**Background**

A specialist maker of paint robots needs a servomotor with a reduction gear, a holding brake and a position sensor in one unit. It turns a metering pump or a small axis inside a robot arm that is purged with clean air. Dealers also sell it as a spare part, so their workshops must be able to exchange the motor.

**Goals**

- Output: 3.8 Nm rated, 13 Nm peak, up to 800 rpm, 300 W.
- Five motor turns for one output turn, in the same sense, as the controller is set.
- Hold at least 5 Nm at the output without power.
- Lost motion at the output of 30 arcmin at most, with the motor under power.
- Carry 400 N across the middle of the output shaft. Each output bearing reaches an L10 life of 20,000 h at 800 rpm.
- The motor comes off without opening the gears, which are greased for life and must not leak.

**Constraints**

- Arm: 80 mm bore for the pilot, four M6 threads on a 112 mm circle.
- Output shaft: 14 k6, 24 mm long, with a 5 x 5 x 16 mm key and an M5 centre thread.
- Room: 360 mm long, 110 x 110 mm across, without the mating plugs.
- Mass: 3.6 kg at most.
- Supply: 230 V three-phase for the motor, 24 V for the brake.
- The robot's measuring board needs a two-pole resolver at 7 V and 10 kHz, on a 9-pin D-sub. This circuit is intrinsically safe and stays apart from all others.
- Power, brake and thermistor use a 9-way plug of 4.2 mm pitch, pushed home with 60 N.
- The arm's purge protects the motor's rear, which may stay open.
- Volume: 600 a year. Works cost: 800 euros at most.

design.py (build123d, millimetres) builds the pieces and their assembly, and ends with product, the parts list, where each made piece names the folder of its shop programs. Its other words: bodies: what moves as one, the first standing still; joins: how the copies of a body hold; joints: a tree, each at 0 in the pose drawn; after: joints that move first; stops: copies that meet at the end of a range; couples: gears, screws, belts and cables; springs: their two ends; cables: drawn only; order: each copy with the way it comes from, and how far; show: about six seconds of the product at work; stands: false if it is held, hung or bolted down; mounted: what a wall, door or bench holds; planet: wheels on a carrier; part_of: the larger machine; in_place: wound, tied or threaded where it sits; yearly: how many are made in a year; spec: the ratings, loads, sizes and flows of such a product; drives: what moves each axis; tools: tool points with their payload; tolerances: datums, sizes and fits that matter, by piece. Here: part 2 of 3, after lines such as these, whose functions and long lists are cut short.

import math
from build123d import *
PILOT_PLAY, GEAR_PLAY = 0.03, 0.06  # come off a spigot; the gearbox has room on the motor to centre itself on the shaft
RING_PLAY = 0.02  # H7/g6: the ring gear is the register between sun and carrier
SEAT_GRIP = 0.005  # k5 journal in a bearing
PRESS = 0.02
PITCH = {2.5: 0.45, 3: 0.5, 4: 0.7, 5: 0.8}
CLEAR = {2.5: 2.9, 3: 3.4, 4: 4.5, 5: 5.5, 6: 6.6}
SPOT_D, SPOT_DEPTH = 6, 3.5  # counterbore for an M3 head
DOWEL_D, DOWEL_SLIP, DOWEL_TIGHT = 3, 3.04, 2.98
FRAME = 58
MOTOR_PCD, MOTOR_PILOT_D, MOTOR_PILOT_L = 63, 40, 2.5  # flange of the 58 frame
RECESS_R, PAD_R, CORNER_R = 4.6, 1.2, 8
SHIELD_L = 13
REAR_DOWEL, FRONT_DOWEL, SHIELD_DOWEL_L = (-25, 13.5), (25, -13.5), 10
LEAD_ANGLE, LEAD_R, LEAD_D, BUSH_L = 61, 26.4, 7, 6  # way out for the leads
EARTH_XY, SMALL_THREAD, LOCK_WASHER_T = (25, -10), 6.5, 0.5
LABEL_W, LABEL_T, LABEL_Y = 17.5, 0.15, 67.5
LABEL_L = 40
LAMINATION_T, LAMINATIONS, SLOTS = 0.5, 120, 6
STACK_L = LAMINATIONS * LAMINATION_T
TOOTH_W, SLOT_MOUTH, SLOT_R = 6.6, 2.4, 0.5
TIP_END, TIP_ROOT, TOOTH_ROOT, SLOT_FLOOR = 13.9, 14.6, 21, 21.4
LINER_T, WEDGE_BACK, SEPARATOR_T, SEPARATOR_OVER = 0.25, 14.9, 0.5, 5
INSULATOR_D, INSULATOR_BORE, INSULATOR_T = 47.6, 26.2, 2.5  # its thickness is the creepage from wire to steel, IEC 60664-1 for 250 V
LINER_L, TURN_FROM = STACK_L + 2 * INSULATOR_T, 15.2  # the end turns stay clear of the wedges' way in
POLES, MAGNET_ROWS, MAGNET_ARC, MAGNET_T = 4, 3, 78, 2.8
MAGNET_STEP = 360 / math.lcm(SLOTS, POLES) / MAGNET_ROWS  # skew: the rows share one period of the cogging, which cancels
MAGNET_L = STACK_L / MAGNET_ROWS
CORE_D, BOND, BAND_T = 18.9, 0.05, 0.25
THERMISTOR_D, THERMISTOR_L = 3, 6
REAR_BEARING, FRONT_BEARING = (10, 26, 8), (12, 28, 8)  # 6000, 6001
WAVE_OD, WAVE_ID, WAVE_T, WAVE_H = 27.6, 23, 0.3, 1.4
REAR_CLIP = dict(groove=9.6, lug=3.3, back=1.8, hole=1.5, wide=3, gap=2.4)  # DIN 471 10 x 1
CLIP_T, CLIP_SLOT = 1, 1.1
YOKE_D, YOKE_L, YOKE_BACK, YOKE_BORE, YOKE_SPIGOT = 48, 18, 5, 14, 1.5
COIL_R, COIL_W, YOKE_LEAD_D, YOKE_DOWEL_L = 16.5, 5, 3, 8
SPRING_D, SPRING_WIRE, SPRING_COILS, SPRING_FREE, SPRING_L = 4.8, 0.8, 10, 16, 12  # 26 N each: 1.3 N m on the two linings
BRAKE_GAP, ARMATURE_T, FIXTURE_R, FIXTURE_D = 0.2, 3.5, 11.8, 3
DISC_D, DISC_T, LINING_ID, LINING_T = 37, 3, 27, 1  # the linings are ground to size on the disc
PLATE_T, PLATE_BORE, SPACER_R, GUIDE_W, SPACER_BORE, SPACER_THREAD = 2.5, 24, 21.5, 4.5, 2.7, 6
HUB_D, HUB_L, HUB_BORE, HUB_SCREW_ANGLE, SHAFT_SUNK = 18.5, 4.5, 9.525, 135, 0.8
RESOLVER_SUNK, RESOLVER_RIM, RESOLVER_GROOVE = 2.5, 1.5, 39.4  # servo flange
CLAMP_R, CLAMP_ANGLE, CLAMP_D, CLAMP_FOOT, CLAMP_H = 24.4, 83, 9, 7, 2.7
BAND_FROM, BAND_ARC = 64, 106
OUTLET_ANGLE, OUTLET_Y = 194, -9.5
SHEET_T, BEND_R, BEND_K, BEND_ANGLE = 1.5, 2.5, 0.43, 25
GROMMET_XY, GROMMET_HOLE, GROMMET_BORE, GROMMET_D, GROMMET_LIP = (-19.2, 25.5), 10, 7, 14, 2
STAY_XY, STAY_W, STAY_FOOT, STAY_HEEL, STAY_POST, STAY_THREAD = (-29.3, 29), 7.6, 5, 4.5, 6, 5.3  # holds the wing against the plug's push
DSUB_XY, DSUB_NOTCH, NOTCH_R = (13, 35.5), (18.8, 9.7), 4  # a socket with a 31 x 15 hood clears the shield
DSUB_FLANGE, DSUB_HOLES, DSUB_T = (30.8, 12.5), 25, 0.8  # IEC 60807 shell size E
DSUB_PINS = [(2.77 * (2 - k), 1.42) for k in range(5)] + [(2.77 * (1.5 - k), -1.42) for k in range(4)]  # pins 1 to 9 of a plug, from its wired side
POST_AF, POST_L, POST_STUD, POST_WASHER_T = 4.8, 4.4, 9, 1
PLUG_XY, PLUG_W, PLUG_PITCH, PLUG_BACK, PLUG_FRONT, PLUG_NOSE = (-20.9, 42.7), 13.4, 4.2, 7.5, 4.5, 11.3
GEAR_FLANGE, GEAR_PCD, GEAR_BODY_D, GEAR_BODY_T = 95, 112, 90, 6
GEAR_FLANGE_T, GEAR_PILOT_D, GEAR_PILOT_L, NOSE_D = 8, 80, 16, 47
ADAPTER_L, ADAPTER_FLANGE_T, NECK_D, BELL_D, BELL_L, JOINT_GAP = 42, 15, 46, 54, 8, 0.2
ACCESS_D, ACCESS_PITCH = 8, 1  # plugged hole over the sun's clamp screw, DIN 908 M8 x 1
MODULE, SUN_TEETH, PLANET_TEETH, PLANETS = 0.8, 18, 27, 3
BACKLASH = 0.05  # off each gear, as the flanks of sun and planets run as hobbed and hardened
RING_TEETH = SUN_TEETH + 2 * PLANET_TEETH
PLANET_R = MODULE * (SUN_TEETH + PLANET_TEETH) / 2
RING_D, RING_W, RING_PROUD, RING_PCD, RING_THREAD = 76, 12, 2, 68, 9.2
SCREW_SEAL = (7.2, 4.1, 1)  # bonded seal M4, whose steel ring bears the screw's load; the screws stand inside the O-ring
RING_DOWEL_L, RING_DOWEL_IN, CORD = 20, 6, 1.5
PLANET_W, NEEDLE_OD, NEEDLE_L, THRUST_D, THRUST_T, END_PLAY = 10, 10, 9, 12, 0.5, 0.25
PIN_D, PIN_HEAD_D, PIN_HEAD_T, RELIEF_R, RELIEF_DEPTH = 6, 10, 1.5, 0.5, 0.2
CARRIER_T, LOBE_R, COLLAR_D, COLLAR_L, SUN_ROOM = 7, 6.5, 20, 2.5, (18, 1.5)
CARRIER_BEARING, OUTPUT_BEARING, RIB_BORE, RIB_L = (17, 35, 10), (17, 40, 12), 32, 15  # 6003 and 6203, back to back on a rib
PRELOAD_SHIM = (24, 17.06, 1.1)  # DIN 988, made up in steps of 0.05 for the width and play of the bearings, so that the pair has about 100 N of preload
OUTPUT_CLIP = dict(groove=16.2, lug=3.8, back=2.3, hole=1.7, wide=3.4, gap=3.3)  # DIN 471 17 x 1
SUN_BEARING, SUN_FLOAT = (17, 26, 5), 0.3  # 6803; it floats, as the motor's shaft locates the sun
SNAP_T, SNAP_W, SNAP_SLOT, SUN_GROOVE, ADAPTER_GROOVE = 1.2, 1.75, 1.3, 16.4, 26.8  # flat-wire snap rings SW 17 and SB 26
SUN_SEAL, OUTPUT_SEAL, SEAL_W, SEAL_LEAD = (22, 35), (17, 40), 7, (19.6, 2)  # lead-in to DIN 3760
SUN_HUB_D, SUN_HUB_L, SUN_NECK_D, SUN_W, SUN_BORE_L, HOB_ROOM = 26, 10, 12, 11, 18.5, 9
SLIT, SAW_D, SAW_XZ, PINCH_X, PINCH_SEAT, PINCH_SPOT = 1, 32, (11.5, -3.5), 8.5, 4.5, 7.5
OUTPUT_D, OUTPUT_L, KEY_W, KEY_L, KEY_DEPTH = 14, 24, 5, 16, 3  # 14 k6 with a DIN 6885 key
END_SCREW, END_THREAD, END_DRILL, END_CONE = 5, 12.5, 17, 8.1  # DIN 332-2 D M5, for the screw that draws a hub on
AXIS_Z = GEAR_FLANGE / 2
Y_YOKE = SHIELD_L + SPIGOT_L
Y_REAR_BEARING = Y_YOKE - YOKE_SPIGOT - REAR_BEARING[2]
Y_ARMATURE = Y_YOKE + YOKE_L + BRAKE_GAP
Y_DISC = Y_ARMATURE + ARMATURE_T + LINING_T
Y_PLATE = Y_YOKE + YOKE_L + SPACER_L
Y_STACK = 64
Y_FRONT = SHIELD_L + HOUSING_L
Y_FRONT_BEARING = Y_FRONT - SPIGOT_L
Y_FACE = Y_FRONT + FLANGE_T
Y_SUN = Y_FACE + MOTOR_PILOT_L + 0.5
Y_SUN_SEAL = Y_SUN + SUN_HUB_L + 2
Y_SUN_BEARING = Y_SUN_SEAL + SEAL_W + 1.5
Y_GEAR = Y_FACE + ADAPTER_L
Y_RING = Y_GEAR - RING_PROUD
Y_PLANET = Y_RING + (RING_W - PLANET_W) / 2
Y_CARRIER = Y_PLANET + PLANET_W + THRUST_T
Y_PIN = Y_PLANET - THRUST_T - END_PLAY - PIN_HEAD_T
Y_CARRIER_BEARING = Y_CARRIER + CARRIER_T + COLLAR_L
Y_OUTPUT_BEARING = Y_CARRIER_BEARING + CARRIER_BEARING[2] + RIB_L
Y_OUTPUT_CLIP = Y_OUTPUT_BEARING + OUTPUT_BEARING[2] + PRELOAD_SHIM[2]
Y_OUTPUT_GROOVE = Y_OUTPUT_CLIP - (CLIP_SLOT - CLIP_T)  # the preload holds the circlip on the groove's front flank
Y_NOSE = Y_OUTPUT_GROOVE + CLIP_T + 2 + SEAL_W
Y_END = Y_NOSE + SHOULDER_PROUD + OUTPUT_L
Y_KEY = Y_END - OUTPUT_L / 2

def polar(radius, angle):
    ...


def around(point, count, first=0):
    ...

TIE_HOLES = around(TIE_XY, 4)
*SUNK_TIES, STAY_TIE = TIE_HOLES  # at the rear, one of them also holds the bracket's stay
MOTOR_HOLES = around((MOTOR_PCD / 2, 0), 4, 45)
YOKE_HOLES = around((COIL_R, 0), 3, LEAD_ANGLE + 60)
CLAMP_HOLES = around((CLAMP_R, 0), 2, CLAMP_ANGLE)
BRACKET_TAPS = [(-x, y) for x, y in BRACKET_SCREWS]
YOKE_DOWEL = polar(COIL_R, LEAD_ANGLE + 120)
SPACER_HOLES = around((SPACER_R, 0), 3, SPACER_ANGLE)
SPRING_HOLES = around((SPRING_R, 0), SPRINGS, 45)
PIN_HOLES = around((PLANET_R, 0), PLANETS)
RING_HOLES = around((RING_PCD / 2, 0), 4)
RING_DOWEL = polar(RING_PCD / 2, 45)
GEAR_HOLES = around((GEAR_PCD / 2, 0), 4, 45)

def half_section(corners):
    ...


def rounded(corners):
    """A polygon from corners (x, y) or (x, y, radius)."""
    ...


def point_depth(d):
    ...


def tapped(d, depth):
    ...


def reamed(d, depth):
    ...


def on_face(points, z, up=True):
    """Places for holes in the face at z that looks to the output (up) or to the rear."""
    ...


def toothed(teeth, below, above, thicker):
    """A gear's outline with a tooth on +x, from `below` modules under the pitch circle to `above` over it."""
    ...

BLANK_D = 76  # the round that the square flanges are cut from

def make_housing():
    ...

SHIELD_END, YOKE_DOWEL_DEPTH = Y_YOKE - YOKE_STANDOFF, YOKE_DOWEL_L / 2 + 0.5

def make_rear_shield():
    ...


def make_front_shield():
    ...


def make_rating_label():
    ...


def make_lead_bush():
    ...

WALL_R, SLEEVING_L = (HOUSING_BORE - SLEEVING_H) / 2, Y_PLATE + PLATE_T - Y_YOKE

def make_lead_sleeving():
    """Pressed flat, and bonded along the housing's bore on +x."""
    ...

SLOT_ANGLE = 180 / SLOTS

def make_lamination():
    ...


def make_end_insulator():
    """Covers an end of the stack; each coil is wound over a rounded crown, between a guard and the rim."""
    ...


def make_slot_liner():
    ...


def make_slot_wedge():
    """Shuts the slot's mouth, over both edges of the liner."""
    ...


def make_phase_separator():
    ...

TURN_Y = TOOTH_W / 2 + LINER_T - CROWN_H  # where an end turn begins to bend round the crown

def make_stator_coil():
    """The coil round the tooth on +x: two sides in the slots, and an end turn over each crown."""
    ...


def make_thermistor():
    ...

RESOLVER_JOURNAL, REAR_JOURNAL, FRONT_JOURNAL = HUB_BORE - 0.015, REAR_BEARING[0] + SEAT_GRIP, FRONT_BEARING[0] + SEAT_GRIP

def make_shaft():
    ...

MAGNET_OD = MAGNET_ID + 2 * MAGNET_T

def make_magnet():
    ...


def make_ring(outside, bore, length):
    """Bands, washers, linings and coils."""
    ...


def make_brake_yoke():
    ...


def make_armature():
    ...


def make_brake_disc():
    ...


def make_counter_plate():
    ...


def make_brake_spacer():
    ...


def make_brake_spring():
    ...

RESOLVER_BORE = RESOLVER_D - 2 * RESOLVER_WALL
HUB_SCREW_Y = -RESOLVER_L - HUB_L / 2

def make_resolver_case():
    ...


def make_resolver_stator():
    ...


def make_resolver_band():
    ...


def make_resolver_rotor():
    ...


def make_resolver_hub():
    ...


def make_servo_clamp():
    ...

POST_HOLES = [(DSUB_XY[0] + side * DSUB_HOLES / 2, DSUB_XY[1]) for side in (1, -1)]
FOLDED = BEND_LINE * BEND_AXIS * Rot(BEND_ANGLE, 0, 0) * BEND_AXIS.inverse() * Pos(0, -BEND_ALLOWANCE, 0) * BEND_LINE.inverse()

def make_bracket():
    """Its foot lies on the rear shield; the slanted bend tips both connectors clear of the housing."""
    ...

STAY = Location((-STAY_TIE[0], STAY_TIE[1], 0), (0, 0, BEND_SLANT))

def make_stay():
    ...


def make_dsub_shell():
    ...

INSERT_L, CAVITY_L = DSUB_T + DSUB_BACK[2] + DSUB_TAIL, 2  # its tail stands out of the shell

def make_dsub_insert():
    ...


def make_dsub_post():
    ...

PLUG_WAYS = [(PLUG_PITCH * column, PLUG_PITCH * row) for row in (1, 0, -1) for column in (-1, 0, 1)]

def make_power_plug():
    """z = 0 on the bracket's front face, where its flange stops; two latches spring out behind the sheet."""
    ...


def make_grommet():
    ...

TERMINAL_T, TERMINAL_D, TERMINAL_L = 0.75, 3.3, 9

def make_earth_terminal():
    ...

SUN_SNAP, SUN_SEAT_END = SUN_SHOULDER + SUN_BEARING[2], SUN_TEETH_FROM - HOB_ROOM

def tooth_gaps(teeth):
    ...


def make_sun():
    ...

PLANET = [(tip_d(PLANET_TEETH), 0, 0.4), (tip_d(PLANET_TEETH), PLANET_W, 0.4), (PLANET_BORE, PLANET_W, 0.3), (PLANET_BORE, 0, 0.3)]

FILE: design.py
def make_planet():
    with BuildPart() as part:
        revolve(half_section(PLANET), Axis.Z)
        extrude(tooth_gaps(PLANET_TEETH), PLANET_W, dir=(0, 0, 1), mode=Mode.SUBTRACT)
    return part.part


PIN_L = Y_CARRIER + CARRIER_T - Y_PIN
PIN = [(0, 0), (PIN_HEAD_D, 0, 0.3), (PIN_HEAD_D, PIN_HEAD_T), (PIN_D, PIN_HEAD_T), (PIN_D, PIN_L, 0.5), (0, PIN_L)]


def make_planet_pin():
    with BuildPart() as part:
        revolve(half_section(PIN), Axis.Z)
        with Locations((0, 0, PIN_HEAD_T + RELIEF_R)):  # relief for the grinding wheel
            Torus(PIN_D / 2 - RELIEF_DEPTH + RELIEF_R, RELIEF_R, mode=Mode.SUBTRACT)
    return part.part


CARRIER_D, OUTPUT_JOURNAL, OUTPUT_END = 2 * (PLANET_R + LOBE_R) + 0.5, OUTPUT_BEARING[0] + SEAT_GRIP, OUTPUT_D + SEAT_GRIP
CARRIER_CLIP, CARRIER_L, CARRIER_KEY = Y_OUTPUT_GROOVE - Y_CARRIER, Y_END - Y_CARRIER, Y_KEY - Y_CARRIER
CARRIER_STEP, SEAL_TRACK = CARRIER_L - OUTPUT_L, OUTPUT_SEAL[0] - PILOT_PLAY  # the bearings slide over the track; the seal goes on over a sleeve
END_CORE, END_CONE_L = END_SCREW - PITCH[END_SCREW], (END_CONE - END_SCREW) / 2 / math.tan(math.radians(30))
CARRIER = [
    (SUN_ROOM[0], 0), (CARRIER_D, 0), (CARRIER_D, CARRIER_T), (COLLAR_D, CARRIER_T, 1.5), (COLLAR_D, CARRIER_T + COLLAR_L, 0.3), (OUTPUT_JOURNAL, CARRIER_T + COLLAR_L),
    (OUTPUT_JOURNAL, CARRIER_CLIP), (OUTPUT_CLIP["groove"], CARRIER_CLIP), (OUTPUT_CLIP["groove"], CARRIER_CLIP + CLIP_SLOT), (SEAL_TRACK, CARRIER_CLIP + CLIP_SLOT),
    (SEAL_TRACK, CARRIER_STEP, 0.2), (OUTPUT_END, CARRIER_STEP), (OUTPUT_END, CARRIER_L, 0.8), (END_CONE, CARRIER_L), (END_SCREW, CARRIER_L - END_CONE_L),
    (END_SCREW, CARRIER_L - END_THREAD), (END_CORE, CARRIER_L - END_THREAD), (END_CORE, CARRIER_L - END_DRILL), (0, CARRIER_L - END_DRILL - point_depth(END_CORE)),
    (0, SUN_ROOM[1]), SUN_ROOM,
]
PIN_HOLE, KEYWAY_W = PIN_D - 1.5 * PRESS, KEY_W - PRESS  # the keyway is P9
CARRIER_OUTLINE = around((PLANET_R + 2 * LOBE_R, 0, LOBE_R), PLANETS)


def make_carrier():
    with BuildPart() as part:
        revolve(half_section(CARRIER), Axis.Z)
        extrude(rounded(CARRIER_OUTLINE), CARRIER_L, mode=Mode.INTERSECT)
        with Locations((0, 0, CARRIER_STEP + RELIEF_R)):  # relief for the grinding wheel
            Torus(OUTPUT_D / 2 - RELIEF_DEPTH + RELIEF_R, RELIEF_R, mode=Mode.SUBTRACT)
        with Locations(*on_face(PIN_HOLES, CARRIER_T)):
            Hole(PIN_HOLE / 2)
        with BuildSketch(Plane.XZ.offset(KEY_DEPTH - OUTPUT_D / 2)):  # keyway
            with Locations((0, CARRIER_KEY)):
                SlotOverall(KEY_L, KEYWAY_W, rotation=90)
        extrude(amount=-OUTPUT_D, mode=Mode.SUBTRACT)
    return part.part


RING_OD, RING_ID = RING_D - RING_PLAY, MODULE * (RING_TEETH - 2)
RING = [(RING_OD, 0, 0.5), (RING_OD, RING_W, 0.5), (RING_ID, RING_W, 0.4), (RING_ID, 0, 0.4)]


def make_ring_gear():
    with BuildPart() as part:
        revolve(half_section(RING), Axis.Z)
        extrude(toothed(RING_TEETH, 1.1, 1.25, BACKLASH), RING_W, dir=(0, 0, 1), mode=Mode.SUBTRACT)
        with Locations(*on_face(RING_HOLES, RING_W)):
            Hole(CLEAR[4] / 2)
        with Locations(*on_face([RING_DOWEL], RING_W)):
            Hole(DOWEL_SLIP / 2)
    return part.part


ADAPTER_DISC, ADAPTER_END, ADAPTER_FLOOR = ADAPTER_L - GEAR_BODY_T, ADAPTER_L - JOINT_GAP, ADAPTER_L - RING_PROUD
ADAPTER_LIP, ADAPTER_STOP, ADAPTER_SNAP = Y_SUN_SEAL + SEAL_W - Y_FACE, Y_SUN_BEARING - SUN_FLOAT - Y_FACE, Y_SUN_BEARING + SUN_BEARING[2] - Y_FACE
PIN_ROOM, HUB_ROOM, LIP_BORE = 2 * PLANET_R + PIN_HEAD_D + 2, SUN_HUB_D + 11, SUN_BEARING[1] - 2
NECK_END, PIN_ROOM_FROM = ADAPTER_DISC - BELL_L, ADAPTER_SNAP + SNAP_SLOT + 2
ADAPTER_DOWEL = RING_DOWEL_L - RING_DOWEL_IN - RING_W + 0.3
ADAPTER = [
    (BLANK_D, 0), (BLANK_D, ADAPTER_FLANGE_T), (NECK_D, ADAPTER_FLANGE_T), (NECK_D, NECK_END), (BELL_D, NECK_END), (BELL_D, ADAPTER_DISC),
    (GEAR_BODY_D, ADAPTER_DISC, 0.5), (GEAR_BODY_D, ADAPTER_END, 0.5), (RING_D, ADAPTER_END, 0.3), (RING_D, ADAPTER_FLOOR), (PIN_ROOM, ADAPTER_FLOOR, 0.5), (PIN_ROOM, PIN_ROOM_FROM),
    (SUN_BEARING[1], PIN_ROOM_FROM, 0.5), (SUN_BEARING[1], ADAPTER_SNAP + SNAP_SLOT), (ADAPTER_GROOVE, ADAPTER_SNAP + SNAP_SLOT), (ADAPTER_GROOVE, ADAPTER_SNAP),
    (SUN_BEARING[1], ADAPTER_SNAP), (SUN_BEARING[1], ADAPTER_STOP), (LIP_BORE, ADAPTER_STOP), (LIP_BORE, ADAPTER_LIP),
    (SUN_SEAL[1], ADAPTER_LIP), (SUN_SEAL[1], ADAPTER_LIP - SEAL_W - 1, 0.8), (HUB_ROOM, ADAPTER_LIP - SEAL_W - 1), (HUB_ROOM, MOTOR_PILOT_L + 0.5),
    (MOTOR_PILOT_D, MOTOR_PILOT_L + 0.5), (MOTOR_PILOT_D, 0, 0.5),
]
ACCESS = (PINCH_X, FRAME / 2, Y_SUN + SUN_HUB_L / 2 - Y_FACE)
ACCESS_DEPTH = FRAME / 2 - math.sqrt((HUB_ROOM / 2) ** 2 - (PINCH_X + ACCESS_D / 2) ** 2)


def make_adapter():
    with BuildPart() as part:
        revolve(half_section(ADAPTER), Axis.Z)
        with BuildSketch():  # square motor flange
            Circle(GEAR_BODY_D / 2)
            RectangleRounded(FRAME, FRAME, CORNER_R, mode=Mode.SUBTRACT)
        extrude(amount=ADAPTER_FLANGE_T, mode=Mode.SUBTRACT)
        with Locations(*on_face(MOTOR_HOLES, 0, False)):
            Hole(5 / 2, ADAPTER_FLANGE_T)
        with Locations(*on_face(RING_HOLES, ADAPTER_FLOOR)):
            Hole(CLEAR[4] / 2, GEAR_BODY_T)
        with Locations(*on_face([RING_DOWEL], ADAPTER_FLOOR)):
            Hole(DOWEL_SLIP / 2, ADAPTER_DOWEL)
            Hole(DOWEL_D / 2 - 0.05, ADAPTER_DOWEL + 0.6)
        with Locations(Location(ACCESS, (-90, 0, 0))):
            Hole(ACCESS_D / 2, ACCESS_DEPTH)
    return part.part


GEAR_BLANK_D = GEAR_PCD + 2 * CORNER_R + 2
GEAR_FLOOR, GEAR_STEP, GEAR_L = RING_W - RING_PROUD, GEAR_FLANGE_T + GEAR_PILOT_L, Y_NOSE - Y_GEAR
RIB_FROM, RIB_TO = Y_OUTPUT_BEARING - RIB_L - Y_GEAR, Y_OUTPUT_BEARING - Y_GEAR
CARRIER_ROOM, CARRIER_ROOM_END = 52, Y_CARRIER + CARRIER_T + 1 - Y_GEAR
GLAND_D, GLAND_DEPTH = RING_D + 2.8 * CORD, 0.8 * CORD - JOINT_GAP  # the cord is squeezed by a fifth
GEAR_HOUSING = [
    (GEAR_BLANK_D, 0), (GEAR_BLANK_D, GEAR_FLANGE_T), (GEAR_PILOT_D - PILOT_PLAY, GEAR_FLANGE_T), (GEAR_PILOT_D - PILOT_PLAY, GEAR_STEP, 1),
    (NOSE_D, GEAR_STEP, 2), (NOSE_D, GEAR_L, 1), (OUTPUT_BEARING[1], GEAR_L, 0.8), (OUTPUT_BEARING[1], RIB_TO), (RIB_BORE, RIB_TO),
    (RIB_BORE, RIB_FROM), (CARRIER_BEARING[1], RIB_FROM), (CARRIER_BEARING[1], CARRIER_ROOM_END, 0.5),
    (CARRIER_ROOM, CARRIER_ROOM_END), (CARRIER_ROOM, GEAR_FLOOR, 0.5), (RING_D, GEAR_FLOOR), (RING_D, GLAND_DEPTH, 0.3), (GLAND_D, GLAND_DEPTH), (GLAND_D, 0),
]


def make_gear_housing():
    with BuildPart() as part:
        revolve(half_section(GEAR_HOUSING), Axis.Z)
        with BuildSketch():
            RectangleRounded(GEAR_FLANGE, GEAR_FLANGE, CORNER_R)
        extrude(amount=GEAR_L, mode=Mode.INTERSECT)
        with Locations(*on_face(GEAR_HOLES, 0, False)):
            Hole(CLEAR[6] / 2)
        with Locations(*on_face(RING_HOLES, GEAR_FLOOR, False)):
            add(tapped(4, RING_THREAD), mode=Mode.SUBTRACT)
        with Locations(*on_face([RING_DOWEL], GEAR_FLOOR, False)):
            add(reamed(DOWEL_TIGHT, RING_DOWEL_IN + 0.5), mode=Mode.SUBTRACT)
    return part.part


# ---------------------------------------------------------------- standard parts

CAP_HEADS = {2.5: (4.5, 2), 3: (5.5, 2.5), 4: (7, 3), 5: (8.5, 4)}  # head diameter and key


def hexagon(across_flats, z):
    with BuildSketch(Plane.XY.offset(z)) as sketch:
        RegularPolygon(across_flats / 2, 6, major_radius=False)
    return sketch.sketch


def make_cap_screw(d, length):
    head, key = CAP_HEADS[d]
    with BuildPart() as part:
        revolve(half_section([(0, -length), (d, -length, 0.12 * d), (d, 0), (head, 0), (head, d, 0.1 * d), (0, d)]), Axis.Z)
        extrude(hexagon(key, d), -0.55 * d, mode=Mode.SUBTRACT)
    return part.part


def make_button_screw(d, length):
    crown, rim = (0.4 * d, 0.55 * d), (0.95 * d, 0.09 * d)
    with BuildPart() as part:
        with BuildSketch(Plane.XZ):
            with BuildLine():
                Polyline(crown, (0, crown[1]), (0, -length), (0.38 * d, -length), (d / 2, 0.12 * d - length), (d / 2, 0), (rim[0], 0), rim)
                RadiusArc(rim, crown, -d)
            make_face()
        revolve(axis=Axis.Z)
        extrude(hexagon((d + 1) / 2, crown[1]), -0.35 * d, mode=Mode.SUBTRACT)
    return part.part


def make_set_screw(d, length):
    with BuildPart() as part:
        revolve(half_section([(0, -length), (d, -length, 0.12 * d), (d, 0), (0, 0)]), Axis.Z)
        extrude(hexagon(d / 2, 0), -0.4 * length, mode=Mode.SUBTRACT)
    return part.part


def make_nut():
    with BuildPart() as part:
        revolve(half_section([(6.4, 0, 0.4), (6.4, 2.4, 0.4), (3, 2.4), (3, 0)]), Axis.Z)
        extrude(hexagon(5.5, 0), 2.4, mode=Mode.INTERSECT)
    return part.part


def make_lock_washer():
    with BuildPart() as part:
        add(make_ring(5.6, 3.1, POST_WASHER_T))
        with Locations(Rot(25, 0, 0)):  # the slanted split
            Box(5.6, 0.4, 4 * POST_WASHER_T, align=(Align.MIN, Align.CENTER, Align.CENTER), mode=Mode.SUBTRACT)
    return part.part


PLUG_SHANK, PLUG_UNDERCUT, PLUG_COLLAR = 8, (6.4, 1.5), (12, 3)  # DIN 908 M8 x 1


def make_screw_plug():
    (neck, under), (collar, high) = PLUG_UNDERCUT, PLUG_COLLAR
    with BuildPart() as part:
        revolve(half_section([
            (0, -PLUG_SHANK), (ACCESS_D, -PLUG_SHANK, 0.6), (ACCESS_D, -under), (neck, -under), (neck, 0), (collar, 0), (collar, high, 0.4), (0, high)]), Axis.Z)
        extrude(hexagon(4, high), -4, mode=Mode.SUBTRACT)
    return part.part


def make_dowel(length):
    with BuildPart() as part:
        Cylinder(DOWEL_D / 2, length, align=(Align.CENTER, Align.CENTER, Align.MIN))
        chamfer(part.edges().filter_by(GeomType.CIRCLE), 0.3)
    return part.part


def land_d(bearing):
    return bearing[0] + 0.32 * (bearing[1] - bearing[0])


def ball_track(bearing, play=0):
    bore, outside, width = bearing
    with BuildPart(mode=Mode.PRIVATE) as track:
        with Locations((0, 0, width / 2)):
            Torus((bore + outside) / 4, 0.15 * (outside - bore) + play)
    return track.part


def make_inner_ring(bearing):
    bore, _, width = bearing
    with BuildPart() as part:
        revolve(half_section([(land_d(bearing), 0), (land_d(bearing), width), (bore, width, 0.3), (bore, 0, 0.3)]), Axis.Z)
        add(ball_track(bearing, 0.02), mode=Mode.SUBTRACT)
    return part.part


def make_outer_ring(bearing):
    # With the sunk shields; balls and cage are drawn as their track
    _, outside, width = bearing
    inside, land = land_d(bearing) + 0.6, outside - 4.4
    with BuildPart() as part:
        revolve(half_section([(outside, 0, 0.3), (outside, width, 0.3), (land, width), (land, width - 0.3), (inside, width - 0.3), (inside, 0.3), (land, 0.3), (land, 0)]), Axis.Z)
        add(ball_track(bearing))
    return part.part


NEEDLE_D, NEEDLE_COUNT, CUP_WALL = 1.5, 12, 0.5


def make_needle_cup():
    with BuildPart() as cup:
        Cylinder(NEEDLE_OD / 2, NEEDLE_L)
        fillet(cup.edges().filter_by(GeomType.CIRCLE), 0.8 * CUP_WALL)  # drawn and rolled over
        Cylinder(NEEDLE_OD / 2 - CUP_WALL, NEEDLE_L - 2 * CUP_WALL, mode=Mode.SUBTRACT)
        Cylinder(PIN_D / 2 + 0.2 * NEEDLE_D, NEEDLE_L, mode=Mode.SUBTRACT)  # the lips keep the cage in
    return Pos(0, 0, NEEDLE_L / 2) * cup.part


def make_needles():
    middle, room = (PIN_D + NEEDLE_D) / 2, NEEDLE_L - 2 * CUP_WALL
    with BuildPart() as needles:
        Cylinder(middle + 0.25 * NEEDLE_D, room - 0.2)  # the cage
        Cylinder(middle - 0.2 * NEEDLE_D, room, mode=Mode.SUBTRACT)
        with PolarLocations(middle, NEEDLE_COUNT):
            Cylinder(NEEDLE_D / 2 - 0.01, room - 0.4 * NEEDLE_D - 0.6)
    return Pos(0, 0, NEEDLE_L / 2) * needles.part


def make_lip_seal(shaft, outside):
    """The air side lies on z = 0."""
    r, room = shaft / 2, (outside - shaft) / 2
    case = [(0.93, 0), (1, 0.1), (1, 0.9), (0.93, 1), (0.76, 1), (0.72, 0.95), (0.72, 0.28)]
    lip = [(0.3, 0.28), (0.25, 0.42), (0.3, 0.56), (0.3, 0.76), (0.36, 0.8), (0.36, 0.88), (0.3, 0.95), (0.23, 0.95), (0, 0.72), (0.205, 0.28), (0.22, 0)]
    with BuildPart() as part:
        with BuildSketch(Plane.XZ):
            Polygon(*[(r + a * room, b * SEAL_W) for a, b in case], *[(r + a * SEAL_W, b * SEAL_W) for a, b in lip], align=None)
            with Locations((r + 0.34 * SEAL_W, 0.66 * SEAL_W)):
                Circle(0.07 * SEAL_W)  # garter spring
        revolve(axis=Axis.Z)
    return part.part


def make_o_ring():
    with BuildPart() as part:
        Torus((RING_D + CORD) / 2, CORD / 2)
    return part.part


def make_wave_washer():
    wave = (WAVE_H - WAVE_T) / 2
    rims = [Edge.make_spline([(*polar(d / 2, a), wave + wave * math.cos(math.radians(3 * a))) for a in range(0, 360, 10)], periodic=True) for d in (WAVE_ID, WAVE_OD)]
    with BuildPart() as part:
        extrude(Face.make_surface_from_curves(*rims), WAVE_T, dir=(0, 0, 1))
    return part.part


def make_shaft_circlip(groove, lug, back, hole, wide, gap):
    inner, across = groove / 2, (gap + wide) / 2
    with BuildPart() as part:
        with BuildSketch() as flat:
            with Locations((0, 0.2 * back)):
                Circle(inner + 0.8 * back)
            with Locations((-across, -0.6 * inner), (across, -0.6 * inner)):
                Rectangle(wide, inner + lug, align=(Align.CENTER, Align.MAX))
            Circle(inner + lug, mode=Mode.INTERSECT)
            Circle(inner, mode=Mode.SUBTRACT)
            Rectangle(gap, inner + 2 * lug, align=(Align.CENTER, Align.MAX), mode=Mode.SUBTRACT)
            fillet(flat.vertices(), 0.15 * back)
            down = math.sqrt((inner + lug - hole) ** 2 - across**2)
            with Locations((-across, -down), (across, -down)):
                Circle(hole / 2, mode=Mode.SUBTRACT)
        extrude(amount=CLIP_T)
    return part.part


def make_snap_ring(outside, gap):
    with BuildPart() as part:
        add(make_ring(outside, outside - 2 * SNAP_W, SNAP_T))
        Box(gap, outside, SNAP_T, align=(Align.CENTER, Align.MAX, Align.MIN), mode=Mode.SUBTRACT)
    return part.part


def make_key():
    with BuildPart() as part:
        with BuildSketch():
            SlotOverall(KEY_L, KEY_W)
        extrude(amount=KEY_W)
        chamfer(part.edges().group_by(Axis.Z)[0] + part.edges().group_by(Axis.Z)[-1], 0.3)
    return part.part


# ---------------------------------------------------------------- places

MOTOR = Location(Plane((0, 0, AXIS_Z), x_dir=(-1, 0, 0), z_dir=(0, 1, 0)))  # z to the output, y up
BRACKET = Location(Plane((0, 0, AXIS_Z), x_dir=(1, 0, 0), z_dir=(0, -1, 0)))  # z to the rear, y up
WING = BRACKET * FOLDED


def at(y, xy=(0, 0), turn=0):
    """On the station y, with the piece's z to the output."""
    return MOTOR * Location((*xy, y), (0, 0, turn))


def rearward(y, xy=(0, 0), turn=0):
    """The same, with the piece's z to the rear."""
    return at(y, xy, turn) * Rot(180, 0, 0)


def radial(y, radius, angle, aside=0):
    """With the piece's z away from the axis."""
    return at(y, turn=angle - 90) * Location((aside, radius, 0), (-90, 0, 0))


def on_wing(xy, z):
    return WING * Pos(*xy, z)


Y_LINER = Y_STACK - INSULATOR_T
SLOPE = [Vector(TOOTH_ROOT, TOOTH_W / 2), Vector(polar(SLOT_FLOOR, SLOT_ANGLE))]  # the slot's floor, which the back of an end turn follows
BEAD = (SLOPE[0] + SLOPE[1]) / 2 + (SLOPE[1] - SLOPE[0]).normalized().cross(Vector(0, 0, THERMISTOR_D / 2 - LINER_T))
THERMISTOR_R, Y_THERMISTOR, PHASES = BEAD.X, Y_LINER - BEAD.Y + TURN_Y, 3
SLOT_TURNS = [SLOT_ANGLE + k * 360 / SLOTS for k in range(SLOTS)]
MAGNET_SEATS = [(Y_STACK + row * MAGNET_L, k * 360 / POLES + row * MAGNET_STEP) for row in range(MAGNET_ROWS) for k in range(POLES)]
PLANET_ANGLES = [k * 360 / PLANETS for k in range(PLANETS)]
PLANET_SEATS = [(xy, angle) for xy, angle in zip(PIN_HOLES, PLANET_ANGLES)]

if __name__ == "__main__":
    lamination, liner, coil, magnet = make_lamination(), make_slot_liner(), make_stator_coil(), make_magnet()
    spring, planet, pin, cup, needles = make_brake_spring(), make_planet(), make_planet_pin(), make_needle_cup(), make_needles()
    thrust, nut, post, clamp = make_ring(THRUST_D, PIN_D + 0.06, THRUST_T), make_nut(), make_dsub_post(), make_servo_clamp()
    m3x8, m3x12, m3x16, m4x25, m5x16, button = *[make_cap_screw(*size) for size in ((3, 8), (3, 12), (3, 16), (4, 25), (5, 16))], make_button_screw(4, 8)
    insulator, wedge, separator, thermistor = make_end_insulator(), make_slot_wedge(), make_phase_separator(), make_thermistor()
    shield_dowel, spacer, lining = make_dowel(SHIELD_DOWEL_L), make_brake_spacer(), make_ring(DISC_D - 0.6, LINING_ID, LINING_T)
    assembly = Compound(children=[
        at(SHIELD_L) * make_housing(),  # Housing-1
        at(0) * make_rear_shield(),  # Rear shield-1
        at(Y_FRONT_BEARING) * make_front_shield(),  # Front shield-1
        *[at(y - SHIELD_DOWEL_L / 2, xy) * shield_dowel for y, xy in ((SHIELD_L, REAR_DOWEL), (Y_FRONT, FRONT_DOWEL))],  # Shield dowel
        *[rearward(SPOT_DEPTH, xy) * m3x16 for xy in SUNK_TIES],  # Rear shield screw
        rearward(-STAY_FOOT, STAY_TIE) * make_cap_screw(3, 25),  # Long shield screw-1
        *[at(Y_FACE - SPOT_DEPTH, xy) * m3x12 for xy in TIE_HOLES],  # Front shield screw
        Pos(0, LABEL_Y + LABEL_L / 2, AXIS_Z + FRAME / 2) * make_rating_label(),  # Rating label-1
        at(0, polar(LEAD_R, LEAD_ANGLE)) * make_lead_bush(),  # Lead bush-1
        at(Y_YOKE, turn=LEAD_ANGLE) * make_lead_sleeving(),  # Lead sleeving-1
        *[at(Y_STACK + k * LAMINATION_T) * lamination for k in range(LAMINATIONS)],  # Lamination
        *[place * insulator for place in (rearward(Y_STACK), at(Y_STACK + STACK_L))],  # End insulator
        *[at(Y_LINER, turn=turn) * liner for turn in SLOT_TURNS],  # Slot liner
        *[at(Y_STACK + STACK_L / 2, turn=k * 360 / SLOTS) * coil for k in range(SLOTS)],  # Stator coil
        *[at(Y_LINER, turn=turn) * separator for turn in SLOT_TURNS],  # Phase separator
        *[at(Y_LINER, turn=turn) * wedge for turn in SLOT_TURNS],  # Slot wedge
        *[at(Y_THERMISTOR, turn=k * 360 / SLOTS) * Location((THERMISTOR_R, 0, 0), (90, 0, 0)) * thermistor for k in range(PHASES)],  # Thermistor
        at(0) * make_shaft(),  # Shaft-1
        *[at(y, turn=turn) * magnet for y, turn in MAGNET_SEATS],  # Magnet
        at(Y_STACK) * make_ring(MAGNET_OD + 2 * BAND_T, MAGNET_OD, STACK_L),  # Magnet band-1
        at(Y_REAR_BEARING) * make_inner_ring(REAR_BEARING),  # Rear bearing inner-1
        at(Y_REAR_BEARING) * make_outer_ring(REAR_BEARING),  # Rear bearing outer-1
        at(Y_REAR_BEARING - CLIP_T) * make_shaft_circlip(**REAR_CLIP),  # Rear circlip-1
        at(Y_FRONT_BEARING) * make_inner_ring(FRONT_BEARING),  # Front bearing inner-1
        at(Y_FRONT_BEARING) * make_outer_ring(FRONT_BEARING),  # Front bearing outer-1
        at(Y_FRONT_BEARING + FRONT_BEARING[2]) * make_wave_washer(),  # Wave washer-1
        at(Y_YOKE) * make_brake_yoke(),  # Brake yoke-1
        at(Y_YOKE + YOKE_BACK) * make_ring(2 * COIL_R + COIL_W - 0.2, 2 * COIL_R - COIL_W + 0.2, YOKE_L - YOKE_BACK - 0.5),  # Brake coil-1
        *[at(Y_ARMATURE - SPRING_L, xy) * spring for xy in SPRING_HOLES],  # Brake spring
        at(Y_ARMATURE) * make_armature(),  # Armature-1
        *[at(y) * lining for y in (Y_DISC - LINING_T, Y_DISC + DISC_T)],  # Brake lining
        at(Y_DISC) * make_brake_disc(),  # Brake disc-1
        *[at(Y_YOKE + YOKE_L, xy) * spacer for xy in SPACER_HOLES],  # Brake spacer
        at(Y_PLATE) * make_counter_plate(),  # Counter plate-1
        *[at(Y_PLATE + PLATE_T, xy) * make_cap_screw(2.5, 16) for xy in SPACER_HOLES],  # Plate screw
        at(SHIELD_END - YOKE_DOWEL_L / 2, YOKE_DOWEL) * make_dowel(YOKE_DOWEL_L),  # Yoke dowel-1
        *[rearward(RESOLVER_SUNK + SPOT_DEPTH, xy) * make_cap_screw(3, 14) for xy in YOKE_HOLES],  # Yoke screw
        at(0) * make_resolver_case(),  # Resolver case-1
        at(0) * make_resolver_stator(),  # Resolver stator-1
        at(0, turn=BAND_FROM) * make_resolver_band(),  # Resolver band-1
        at(0) * make_resolver_rotor(),  # Resolver rotor-1
        at(0) * make_resolver_hub(),  # Resolver hub-1
        radial(HUB_SCREW_Y, RESOLVER_JOURNAL / 2 + 3, HUB_SCREW_ANGLE) * make_set_screw(3, 3),  # Hub set screw-1
        *[rearward(0, xy) * clamp for xy in CLAMP_HOLES],  # Servo clamp
        *[rearward(-CLAMP_H, xy) * m3x8 for xy in CLAMP_HOLES],  # Clamp screw
        rearward(0, EARTH_XY, 90) * make_earth_terminal(),  # Earth terminal-1
        rearward(-TERMINAL_T, EARTH_XY) * make_ring(7, 3.2, LOCK_WASHER_T),  # Earth washer-1
        rearward(-TERMINAL_T - LOCK_WASHER_T, EARTH_XY) * make_cap_screw(3, 6),  # Earth screw-1
        BRACKET * make_bracket(),  # Bracket-1
        *[rearward(-SHEET_T, xy) * button for xy in BRACKET_TAPS],  # Bracket screw
        BRACKET * STAY * make_stay(),  # Stay-1
        on_wing(STAY_XY, SHEET_T) * make_button_screw(3, 6),  # Stay screw-1
        on_wing(GROMMET_XY, SHEET_T) * make_grommet(),  # Grommet-1
        on_wing(PLUG_XY, 0) * make_power_plug(),  # Power plug-1
        on_wing(DSUB_XY, SHEET_T) * make_dsub_shell(),  # D-sub shell-1
        on_wing(DSUB_XY, SHEET_T) * make_dsub_insert(),  # D-sub insert-1
        *[on_wing(xy, 0) * Rot(180, 0, 0) * post for xy in POST_HOLES],  # D-sub post
        *[on_wing(xy, SHEET_T + DSUB_T) * make_lock_washer() for xy in POST_HOLES],  # Post washer
        *[on_wing(xy, SHEET_T + DSUB_T + POST_WASHER_T) * Rot(0, 0, 30) * nut for xy in POST_HOLES],  # Post nut
        at(Y_SUN) * make_sun(),  # Sun-1
        radial(Y_SUN + SUN_HUB_L / 2, PINCH_SEAT, 90, PINCH_X) * make_cap_screw(4, 12),  # Sun clamp screw-1
        at(Y_SUN_BEARING) * make_inner_ring(SUN_BEARING),  # Sun bearing inner-1
        at(Y_SUN_BEARING) * make_outer_ring(SUN_BEARING),  # Sun bearing outer-1
        at(Y_SUN + SUN_SNAP) * make_snap_ring(SUN_GROOVE + 2 * SNAP_W, 3),  # Sun snap ring-1
        at(Y_FACE + ADAPTER_SNAP) * make_snap_ring(ADAPTER_GROOVE, 6),  # Adapter snap ring-1

        at(Y_FACE) * make_adapter(),  # Adapter-1
        at(Y_FACE) * Location(ACCESS, (-90, 0, 0)) * make_screw_plug(),  # Access plug-1
        at(Y_SUN_SEAL) * make_lip_seal(*SUN_SEAL),  # Input seal-1
        *[rearward(Y_FRONT, xy) * m5x16 for xy in MOTOR_HOLES],  # Motor screw
        at(Y_RING) * make_ring_gear(),  # Ring gear-1
        at(Y_GEAR + GEAR_FLOOR + RING_DOWEL_IN - RING_DOWEL_L, RING_DOWEL) * make_dowel(RING_DOWEL_L),  # Ring dowel-1
        *[rearward(Y_GEAR - GEAR_BODY_T, xy) * make_ring(*SCREW_SEAL) for xy in RING_HOLES],  # Sealing ring
        *[rearward(Y_GEAR - GEAR_BODY_T - SCREW_SEAL[2], xy) * m4x25 for xy in RING_HOLES],  # Ring screw
        at(Y_GEAR + (GLAND_DEPTH - JOINT_GAP) / 2) * make_o_ring(),  # O-ring-1
        at(Y_GEAR) * make_gear_housing(),  # Gear housing-1
        at(Y_CARRIER) * make_carrier(),  # Carrier-1
        *[at(Y_PLANET, *seat) * planet for seat in PLANET_SEATS],  # Planet
        *[at(Y_PLANET + (PLANET_W - NEEDLE_L) / 2, xy) * cup for xy in PIN_HOLES],  # Needle cup
        *[at(Y_PLANET + (PLANET_W - NEEDLE_L) / 2, xy) * needles for xy in PIN_HOLES],  # Needles
        *[at(y, xy) * thrust for y in (Y_PLANET + PLANET_W, Y_PIN + PIN_HEAD_T) for xy in PIN_HOLES],  # Thrust washer
        *[at(Y_PIN, xy) * pin for xy in PIN_HOLES],  # Planet pin
        at(Y_CARRIER_BEARING) * make_inner_ring(CARRIER_BEARING),  # Carrier bearing inner-1
        at(Y_CARRIER_BEARING) * make_outer_ring(CARRIER_BEARING),  # Carrier bearing outer-1
        at(Y_OUTPUT_BEARING) * make_inner_ring(OUTPUT_BEARING),  # Output bearing inner-1
        at(Y_OUTPUT_BEARING) * make_outer_ring(OUTPUT_BEARING),  # Output bearing outer-1
        at(Y_OUTPUT_BEARING + OUTPUT_BEARING[2]) * make_ring(*PRELOAD_SHIM),  # Preload shim-1
        at(Y_OUTPUT_CLIP) * make_shaft_circlip(**OUTPUT_CLIP),  # Output circlip-1
        rearward(Y_NOSE) * make_lip_seal(*OUTPUT_SEAL),  # Output seal-1
        radial(Y_KEY, OUTPUT_D / 2 - KEY_DEPTH, 90) * Rot(0, 0, 90) * make_key(),  # Output key-1
    ])


# ---------------------------------------------------------------- product

OUT, REAR, UP = [0, 1, 0], [0, -1, 0], [0, 0, 1]
WING_BACK = list(Plane(WING).z_dir)
WING_FRONT = list(-Plane(WING).z_dir)


def copies(name, count, first=1):
    return [f"{name}-{k}" for k in range(first, first + count)]


def spot(y, xy=(0, 0)):
    return list(at(y, xy).position)


def outward(angle):
    return list(Plane(radial(0, 0, angle)).z_dir)


def put(names, way, travel):
    return {"put": [names] if isinstance(names, str) else names, "from": way, "travel": travel}


def made(folder, material, finish, **more):
    return {"folder": folder, "material": material, "finish": finish, **more}


def bought(name, material, finish, grams, **more):
    return {"bought": name, "material": material, "finish": finish, "grams": grams, **more}


def passes(frame, point, direction):
    """A cable's point and its way there, both given in that frame."""
    start, ahead = (frame * Pos(*point)).position, (frame * Pos(Vector(point) + Vector(direction).normalized())).position
    return ["frame", list(start), list(ahead - start)]


def cable(d, colour, *stretches):
    return {"d": d, "finish": f"{colour} plastic", "through": [station for stretch in stretches for station in stretch]}


PHASE_D, EARTH_D, SIGNAL_D, LINK_D, WIRE_D, SLEEVE_D = 1.7, 2.2, 1, 1.5, 0.8, 5
LEAD_WAY = at(0, turn=LEAD_ANGLE)  # x away from the axis
COIL_END_R, COIL_END = 18.4, 7.7  # ridge of an end turn
Y_WALL, Y_PAST_BRAKE = Y_YOKE - 1, Y_YOKE + SLEEVING_L
Y_CROWNS = (Y_LINER - COIL_END, Y_LINER + LINER_L + COIL_END)
SLEEVE = Bezier((19.5, -23.5, 30), (22.5, -33, 26), (33, -43, 25.5), (49.5, -32.5, 5.5), (40.5, -16, -5.5), (28.5, -11, -5))
AXIS = Pos(0, 0, AXIS_Z)


def from_plug(way, drift, reach, lane):
    """Out of a cavity, round in a loop and forward through the grommet."""
    x, y, back = PLUG_XY[0] + PLUG_WAYS[way][0], PLUG_XY[1] + PLUG_WAYS[way][1], SHEET_T + PLUG_BACK
    return [
        passes(WING, (x, y, back - 4), (0, 0, 1)),
        passes(WING, (x, y - 0.4, back - 1), (0.05 * drift, -0.35, 1)),
        passes(WING, (x + drift, y - reach, back - 1 + 0.7 * math.hypot(drift, reach)), (drift / 2, -reach, 0)),
        passes(WING, (GROMMET_XY[0] + lane[0], GROMMET_XY[1] + lane[1], SHEET_T / 2), (0.25, 0, -1)),
    ]


def into_motor(way, drift, reach, side, out):
    """On through the bush in the rear shield; side and out give the lead's place in the bundle."""
    return from_plug(way, drift, reach, (side + 0.1, out + 0.3)) + [
        passes(LEAD_WAY, (LEAD_R + out, side, 1), (-0.1, 0.15, 1)), passes(LEAD_WAY, (LEAD_R + out - 0.5, side, BUSH_L), (-0.2, 0, 1))]


def along_wall(side, end):
    return [passes(LEAD_WAY, (math.sqrt(WALL_R**2 - side**2), side, y), (0, 0, 1)) for y in (Y_WALL, end)]


def on_coil(coil, y, direction, r=COIL_END_R, angle=0):
    return passes(at(0, turn=coil * 360 / SLOTS + angle), (r, 0, y), direction)


def phase(coil, colour, way, drift, reach):
    side = coil - 1
    across = [on_coil(1, Y_PAST_BRAKE + 5, (-0.2, side, 0.4), WALL_R - 1.5, 15 * side)] if side else []
    return cable(PHASE_D, colour, into_motor(way, drift, reach, side * PHASE_D, 0), along_wall(side * PHASE_D, Y_PAST_BRAKE - 0.5), across, [on_coil(coil, Y_CROWNS[0], (0, 2 * side, 1))])


def link(first, last, end, r):
    """Joins the ends of two coils, in glass-fibre sleeving over the end turns."""
    way = 1 if end else -1
    arc = [on_coil(first, Y_CROWNS[end] + LINK_D * way, (0, 1, 0), r, angle) for angle in range(30, (last - first) * 360 // SLOTS, 30)]
    return cable(LINK_D, "#e8dfc0", [on_coil(first, Y_CROWNS[end], (0, 1, 0.4 * way)), *arc, on_coil(last, Y_CROWNS[end], (0, 1, -0.4 * way))])


def bead_end(coil, side):
    return passes(at(0, turn=coil * 360 / SLOTS), (THERMISTOR_R, side * THERMISTOR_L / 2, Y_THERMISTOR), (0, 1, 0))


def sensor_lead(side, way, drift, reach):
    """To the first or the last of the three beads."""
    across = on_coil(1, Y_PAST_BRAKE + 5.5, (0, side, 0.6), WALL_R, 20 * side)
    end = on_coil(1 + side, Y_THERMISTOR - THERMISTOR_D / 2, (0, side, 1), THERMISTOR_R)
    return cable(SIGNAL_D, "#b4b4b0", into_motor(way, drift, reach, 0.6 * side, 1.5), along_wall(3.1 * side, Y_PAST_BRAKE - 0.5), [across, end])


def in_sleeve(angle):
    normal = (SLEEVE % 0).cross(SLEEVE % 0.5).normalized()
    off = polar(1.2, angle) if angle is not None else (0, 0)
    return [passes(AXIS, SLEEVE @ t + normal * off[0] + (SLEEVE % t).cross(normal).normalized() * off[1], SLEEVE % t) for t in (k / 8 for k in range(9))]


def resolver_lead(k, pin, colour):
    x, y = DSUB_PINS[pin - 1]
    start = passes(WING, (DSUB_XY[0] + x, DSUB_XY[1] + y, SHEET_T + INSERT_L - CAVITY_L), (0, 0, 1))
    side, along = polar(1, 60 * k + 150)
    return cable(WIRE_D, colour, [start], in_sleeve(60 * k + 30), [passes(at(0, turn=OUTLET_ANGLE), (RESOLVER_BORE / 2, side, OUTLET_Y + 2 * along), (-1, 0, 0))])


MOTOR_PAINT = "#434c5a paint"
RESOLVER = "hollow-shaft resolver, 2 poles, 7 V 10 kHz, 41.5 x 27.5, bore 9.525, intrinsically safe"
DSUB = "D-sub 9-pin crimp plug, shell size E, 5 A"
NEEDLE_BEARING = "drawn cup needle bearing HK0609, 6 x 10 x 9"
STACK, MAGNETS = copies("Lamination", LAMINATIONS), copies("Magnet", len(MAGNET_SEATS))
EACH_PLANET, EACH_SLOT = range(1, PLANETS + 1), range(1, SLOTS + 1)
RELEASED = {"brake": BRAKE_GAP, "disc": BRAKE_GAP / 2}

product = {
    "name": "Robot servomotor with planetary gearbox",
    "yearly": 600,
    "part_of": "paint robot",
    "stands": False,
    "mounted": ["Gear housing-1"],
    "pieces": {
        "Housing": made("housing", "aluminium 6063-T6", MOTOR_PAINT),
        "Rear shield": made("rear_shield", "aluminium 6061-T6", MOTOR_PAINT),
        "Front shield": made("front_shield", "aluminium 6061-T6", MOTOR_PAINT),
        "Lamination": made("lamination", "electrical steel M400-50A", "steel"),
        "End insulator": made("end_insulator", "PBT-GF30 V0", "black plastic"),
        "Shaft": made("shaft", "steel C45", "steel"),
        "Brake yoke": made("brake_yoke", "mild steel S235", "zinc steel"),
        "Armature": made("armature", "mild steel S235", "blackened steel"),
        "Brake disc": made("brake_disc", "steel C45", "blackened steel"),
        "Counter plate": made("counter_plate", "steel C45", "blackened steel"),
        "Brake spacer": made("brake_spacer", "stainless steel 303", "steel"),  # not magnetic, so it doesn't bridge the gap
        "Brake spring": made("brake_spring", "spring steel", "steel"),
        "Bracket": made("bracket", "structural steel S355", "zinc steel"),
        "Stay": made("stay", "aluminium 6061-T6", "aluminium"),
        "Sun": made("sun", "case-hardening steel 16MnCr5", "steel"),
        "Planet": made("planet", "case-hardening steel 16MnCr5", "steel"),
        "Planet pin": made("planet_pin", "bearing steel 100Cr6", "steel"),
        "Carrier": made("carrier", "alloy steel 42CrMo4", "steel"),
        "Ring gear": made("ring_gear", "alloy steel 42CrMo4", "steel"),
        "Adapter": made("adapter", "aluminium 6061-T6", "#85867e paint"),
        "Gear housing": made("gear_housing", "aluminium A356", "#85867e paint"),
        "Slot liner": bought("preformed slot liner, aramid paper and polyester film 0.25, class F", "aramid paper", "#e8dfc0 plastic", 0.6, flexible=True),
        "Stator coil": bought("enamelled copper wire 0.36, class H, 155 turns", "copper", "copper", 25),  # the wire is bought and wound on the tooth; its turns are drawn as one solid
        "Phase separator": bought("phase insulation strip, aramid paper 0.5 x 6, class H", "aramid paper", "#e8dfc0 plastic", 0.25, flexible=True),
        "Slot wedge": bought("preformed slot wedge, aramid board 0.75 x 9, class H", "aramid paper", "#d8cba0 plastic", 0.4),
        "Thermistor": bought("bead of a triple PTC winding thermistor 130 C, DIN 44082, 2.5 V", "epoxy", "blue plastic", 0.3),  # one on each phase
        "Magnet": bought("arc magnet NdFeB N38SH, 24.6 x 19 x 20, 78 degrees", "neodymium", "nickel", 6.2),  # magnetised on the shaft, north and south in turn
        "Magnet band": bought("glass-fibre banding tape with resin, 0.25", "glass fibre", "#c9c48f plastic", 2.2),
        "Brake coil": bought("self-bonded coil of enamelled copper wire, 24 V 10 W", "copper", "copper", 31),  # wound on a mandrel from bought wire, and drawn as one solid
        "Brake lining": bought("moulded friction lining ring 36.4 x 27 x 1", "friction material", "#5a4a3a plastic", 0.9),
        "Resolver case": bought(RESOLVER, "stainless steel", "steel", 36),
        "Resolver stator": bought(RESOLVER, "potted laminations and windings", "#4a4d4d plastic", 42),
        "Resolver band": bought(RESOLVER, "polyester", "black plastic", 0.1),
        "Resolver rotor": bought(RESOLVER, "potted laminations and windings", "#4a4d4d plastic", 35),
        "Resolver hub": bought(RESOLVER, "stainless steel", "steel", 17, threads=[
            {"male": False, "d": 3, "pitch": PITCH[3], "from": [*polar(HUB_D / 2, HUB_SCREW_ANGLE), HUB_SCREW_Y], "to": [*polar(HUB_BORE / 2, HUB_SCREW_ANGLE), HUB_SCREW_Y]}]),
        "Servo clamp": bought("synchro clamp 9 x 2.7 for M3", "stainless steel", "steel", 0.9),
        "Power plug": bought("9-way panel plug with latches and crimp pins, pitch 4.2, 600 V 9 A", "PA6 V0", "#26282c plastic", 6),
        "D-sub shell": bought(DSUB, "tinned steel", "tin", 4),
        "D-sub insert": bought(DSUB, "PBT-GF30 V0", "#4c4a4c plastic", 2.5),
        "D-sub post": bought("D-sub screw lock M3, 4.4 + 9", "brass", "nickel", 1, threads=[{"male": True, "d": 3, "pitch": PITCH[3], "from": [0, 0, 0], "to": [0, 0, -POST_STUD]}]),
        "Post washer": bought("spring lock washer M3, DIN 7980, square section, 3.1 x 5.6 x 1", "spring steel", "zinc steel", 0.1),
        "Post nut": {"bought": "ISO4032 M3"},
        "Earth terminal": bought("bare crimp ring terminal M3, 0.5-1.5 mm2", "copper, tinned", "tin", 0.42),
        "Grommet": bought("rubber grommet for a 10 mm hole, 10 x 7, 1.5 mm panel", "rubber", "black rubber", 0.68),
        "Lead bush": bought("rubber cable bush for a 7 mm hole, bore 6", "rubber", "black rubber", 0.2),
        "Lead sleeving": bought("glass-fibre insulating sleeving, bore 7, class F", "glass fibre", "#e8dfc0 plastic", 0.3, flexible=True),
        "Rating label": bought("self-adhesive polyester label 17.5 x 40, blank", "polyester", "white plastic", 0.15),
        "Rear bearing inner": {"bought": "BEARING 6000"},
        "Rear bearing outer": {"bought": "BEARING 6000"},
        "Front bearing inner": {"bought": "BEARING 6001"},
        "Front bearing outer": {"bought": "BEARING 6001"},
        "Sun bearing inner": {"bought": "BEARING 6803"},
        "Sun bearing outer": {"bought": "BEARING 6803"},
        "Carrier bearing inner": {"bought": "BEARING 6003"},
        "Carrier bearing outer": {"bought": "BEARING 6003"},
        "Output bearing inner": {"bought": "BEARING 6203"},
        "Output bearing outer": {"bought": "BEARING 6203"},
        "Preload shim": bought("shim ring 17 x 24 x 1.1, steel, DIN 988, from a set of 0.15 to 1.8", "steel strip, cold rolled", "steel", 1.95),
        "Needle cup": bought(NEEDLE_BEARING, "case-hardened sheet steel", "bright steel", 1.38),
        "Needles": bought(NEEDLE_BEARING, "bearing steel 100Cr6 needles in a steel cage", "bright steel", 1.12),
        "Thrust washer": bought("shim ring 6 x 12 x 0.5, steel, DIN 988", "steel strip, cold rolled", "steel", 0.33),
        "Wave washer": bought("wave spring washer for bearing 6001, 27.6 x 23 x 0.3, 40 N", "spring steel", "bright steel", 0.43, flexible=True),  # drawn at its working height
        "Rear circlip": bought("shaft circlip DIN 471 10 x 1, groove 9.6 x 1.1", "spring steel", "blackened spring steel", 0.43),
        "Output circlip": bought("shaft circlip DIN 471 17 x 1, groove 16.2 x 1.1", "spring steel", "blackened spring steel", 0.83),
        "Sun snap ring": bought("flat-wire snap ring (circlip) SW 17 for a shaft, groove 16.4 x 1.3", "spring steel", "blackened spring steel", 0.9),
        "Adapter snap ring": bought("flat-wire snap ring (circlip) SB 26 for a bore, groove 26.8 x 1.3", "spring steel", "blackened spring steel", 1.2),
        "Input seal": bought("rotary shaft seal 22 x 35 x 7, type A, FKM", "rubber FKM", "black rubber", 9),
        "Output seal": bought("rotary shaft seal 17 x 40 x 7, type A, FKM", "rubber FKM", "black rubber", 13),
        "O-ring": {"bought": "ORING 76x1.5"},
        "Sealing ring": bought("bonded seal M4, 4.1 x 7.2 x 1, steel ring with a nitrile lip", "steel", "zinc steel", 0.17),
        "Access plug": bought("screw plug DIN908 M8x1, steel, hexagon socket 4", "mild steel S235", "zinc steel", 5.1, threads=[
            {"male": True, "d": ACCESS_D, "pitch": ACCESS_PITCH, "from": [0, 0, -PLUG_UNDERCUT[1]], "to": [0, 0, -PLUG_SHANK]}]),
        "Output key": bought("parallel key DIN6885 A 5 x 5 x 16, steel C45", "steel C45", "bright steel", 2.93),
        "Shield dowel": {"bought": "ISO2338 3x10"},
        "Yoke dowel": {"bought": "ISO2338 3x8"},
        "Ring dowel": {"bought": "ISO2338 3x20"},
        # All screws but the earth's are set with medium-strength thread locker
        "Rear shield screw": {"bought": "ISO4762 M3x16"},
        "Long shield screw": {"bought": "ISO4762 M3x25"},
        "Front shield screw": {"bought": "ISO4762 M3x12"},
        "Yoke screw": {"bought": "ISO4762 M3x14"},
        "Plate screw": {"bought": "ISO4762 M2.5x16"},
        "Clamp screw": {"bought": "ISO4762 M3x8", "finish": "blackened steel"},
        "Earth screw": {"bought": "ISO4762 M3x6"},
        "Earth washer": {"bought": "DIN137 M3"},
        "Stay screw": {"bought": "ISO7380 M3x6", "finish": "blackened steel"},
        "Bracket screw": {"bought": "ISO7380 M4x8", "finish": "zinc steel"},
        "Hub set screw": {"bought": "ISO4026 M3x3", "finish": "blackened steel"},
        "Sun clamp screw": {"bought": "ISO4762 M4x12"},  # class 12.9, at 4.5 N m: the hub holds about 9 N m
        "Motor screw": {"bought": "ISO4762 M5x16"},
        "Ring screw": {"bought": "ISO4762 M4x25"},
    },
    "bodies": {
        "frame": ["Housing-1"],
        "rotor": [
            "Shaft-1", *MAGNETS, "Magnet band-1", "Rear bearing inner-1", "Front bearing inner-1", "Rear circlip-1",
            "Resolver hub-1", "Resolver rotor-1", "Hub set screw-1", "Sun-1", "Sun clamp screw-1", "Sun bearing inner-1", "Sun snap ring-1"],
        "disc": ["Brake disc-1", *copies("Brake lining", 2)],
        "output": [
            "Carrier-1", *copies("Planet pin", PLANETS), *copies("Needles", PLANETS), *copies("Thrust washer", 2 * PLANETS),
            "Carrier bearing inner-1", "Output bearing inner-1", "Preload shim-1", "Output circlip-1", "Output key-1"],
        **{f"planet {k}": [f"Planet-{k}", f"Needle cup-{k}"] for k in EACH_PLANET},
        "armature": ["Armature-1"],
    },
    "joins": [
        *[[a, b, "glue"] for a, b in zip(STACK, STACK[1:])],  # bonding varnish
        *[[name, "Housing-1", "glue"] for name in STACK],  # retaining compound, cured at the running temperature
        *[[name, STACK[0], "glue"] for name in copies("Slot liner", SLOTS)],  # impregnating resin, which bonds them to the whole stack
        *[[f"{name}-{k}", f"Slot liner-{k}", "glue"] for name in ("Stator coil", "Slot wedge") for k in EACH_SLOT],
        *[[f"Phase separator-{k}", f"Stator coil-{k}", "glue"] for k in EACH_SLOT],
        ["End insulator-1", STACK[0], "glue"],
        ["End insulator-2", STACK[-1], "glue"],
        *[[f"Thermistor-{k}", f"Stator coil-{k}", "glue"] for k in range(1, PHASES + 1)],
        *[[name, "Shaft-1", "glue"] for name in MAGNETS],
        ["Magnet band-1", "Magnet-1", "glue"],  # wound wet over all the magnets
        ["Rear bearing inner-1", "Shaft-1", "press"],
        ["Front bearing inner-1", "Shaft-1", "press"],
        *[[name, "Housing-1", "press"] for name in copies("Shield dowel", 2)],
        ["Yoke dowel-1", "Rear shield-1", "press"],
        ["Brake coil-1", "Brake yoke-1", "glue"],
        *[[name, "Brake disc-1", "glue"] for name in copies("Brake lining", 2)],
        ["Rating label-1", "Housing-1", "glue"],
        ["Lead bush-1", "Rear shield-1", "press"],  # the rubber is drawn as squeezed
        ["Lead sleeving-1", "Housing-1", "glue"],
        ["Grommet-1", "Bracket-1", "snap"],
        ["Power plug-1", "Bracket-1", "snap"],
        ["Sun-1", "Shaft-1", "clamp"],
        ["Sun bearing inner-1", "Sun-1", "press"],
        ["Input seal-1", "Adapter-1", "press"],
        ["Output seal-1", "Gear housing-1", "press"],
        ["Ring dowel-1", "Gear housing-1", "press"],
        *[[f"Needle cup-{k}", f"Planet-{k}", "press"] for k in EACH_PLANET],
        *[[f"Planet pin-{k}", "Carrier-1", "press"] for k in EACH_PLANET],
        *[[name, "Carrier-1", "press"] for name in ("Carrier bearing inner-1", "Output bearing inner-1")],
        ["Rear circlip-1", "Shaft-1", "snap"],
        ["Output circlip-1", "Carrier-1", "snap"],
        ["Sun snap ring-1", "Sun-1", "snap"],
        ["Adapter snap ring-1", "Adapter-1", "snap"],
        ["Output key-1", "Carrier-1", "press"],
    ],
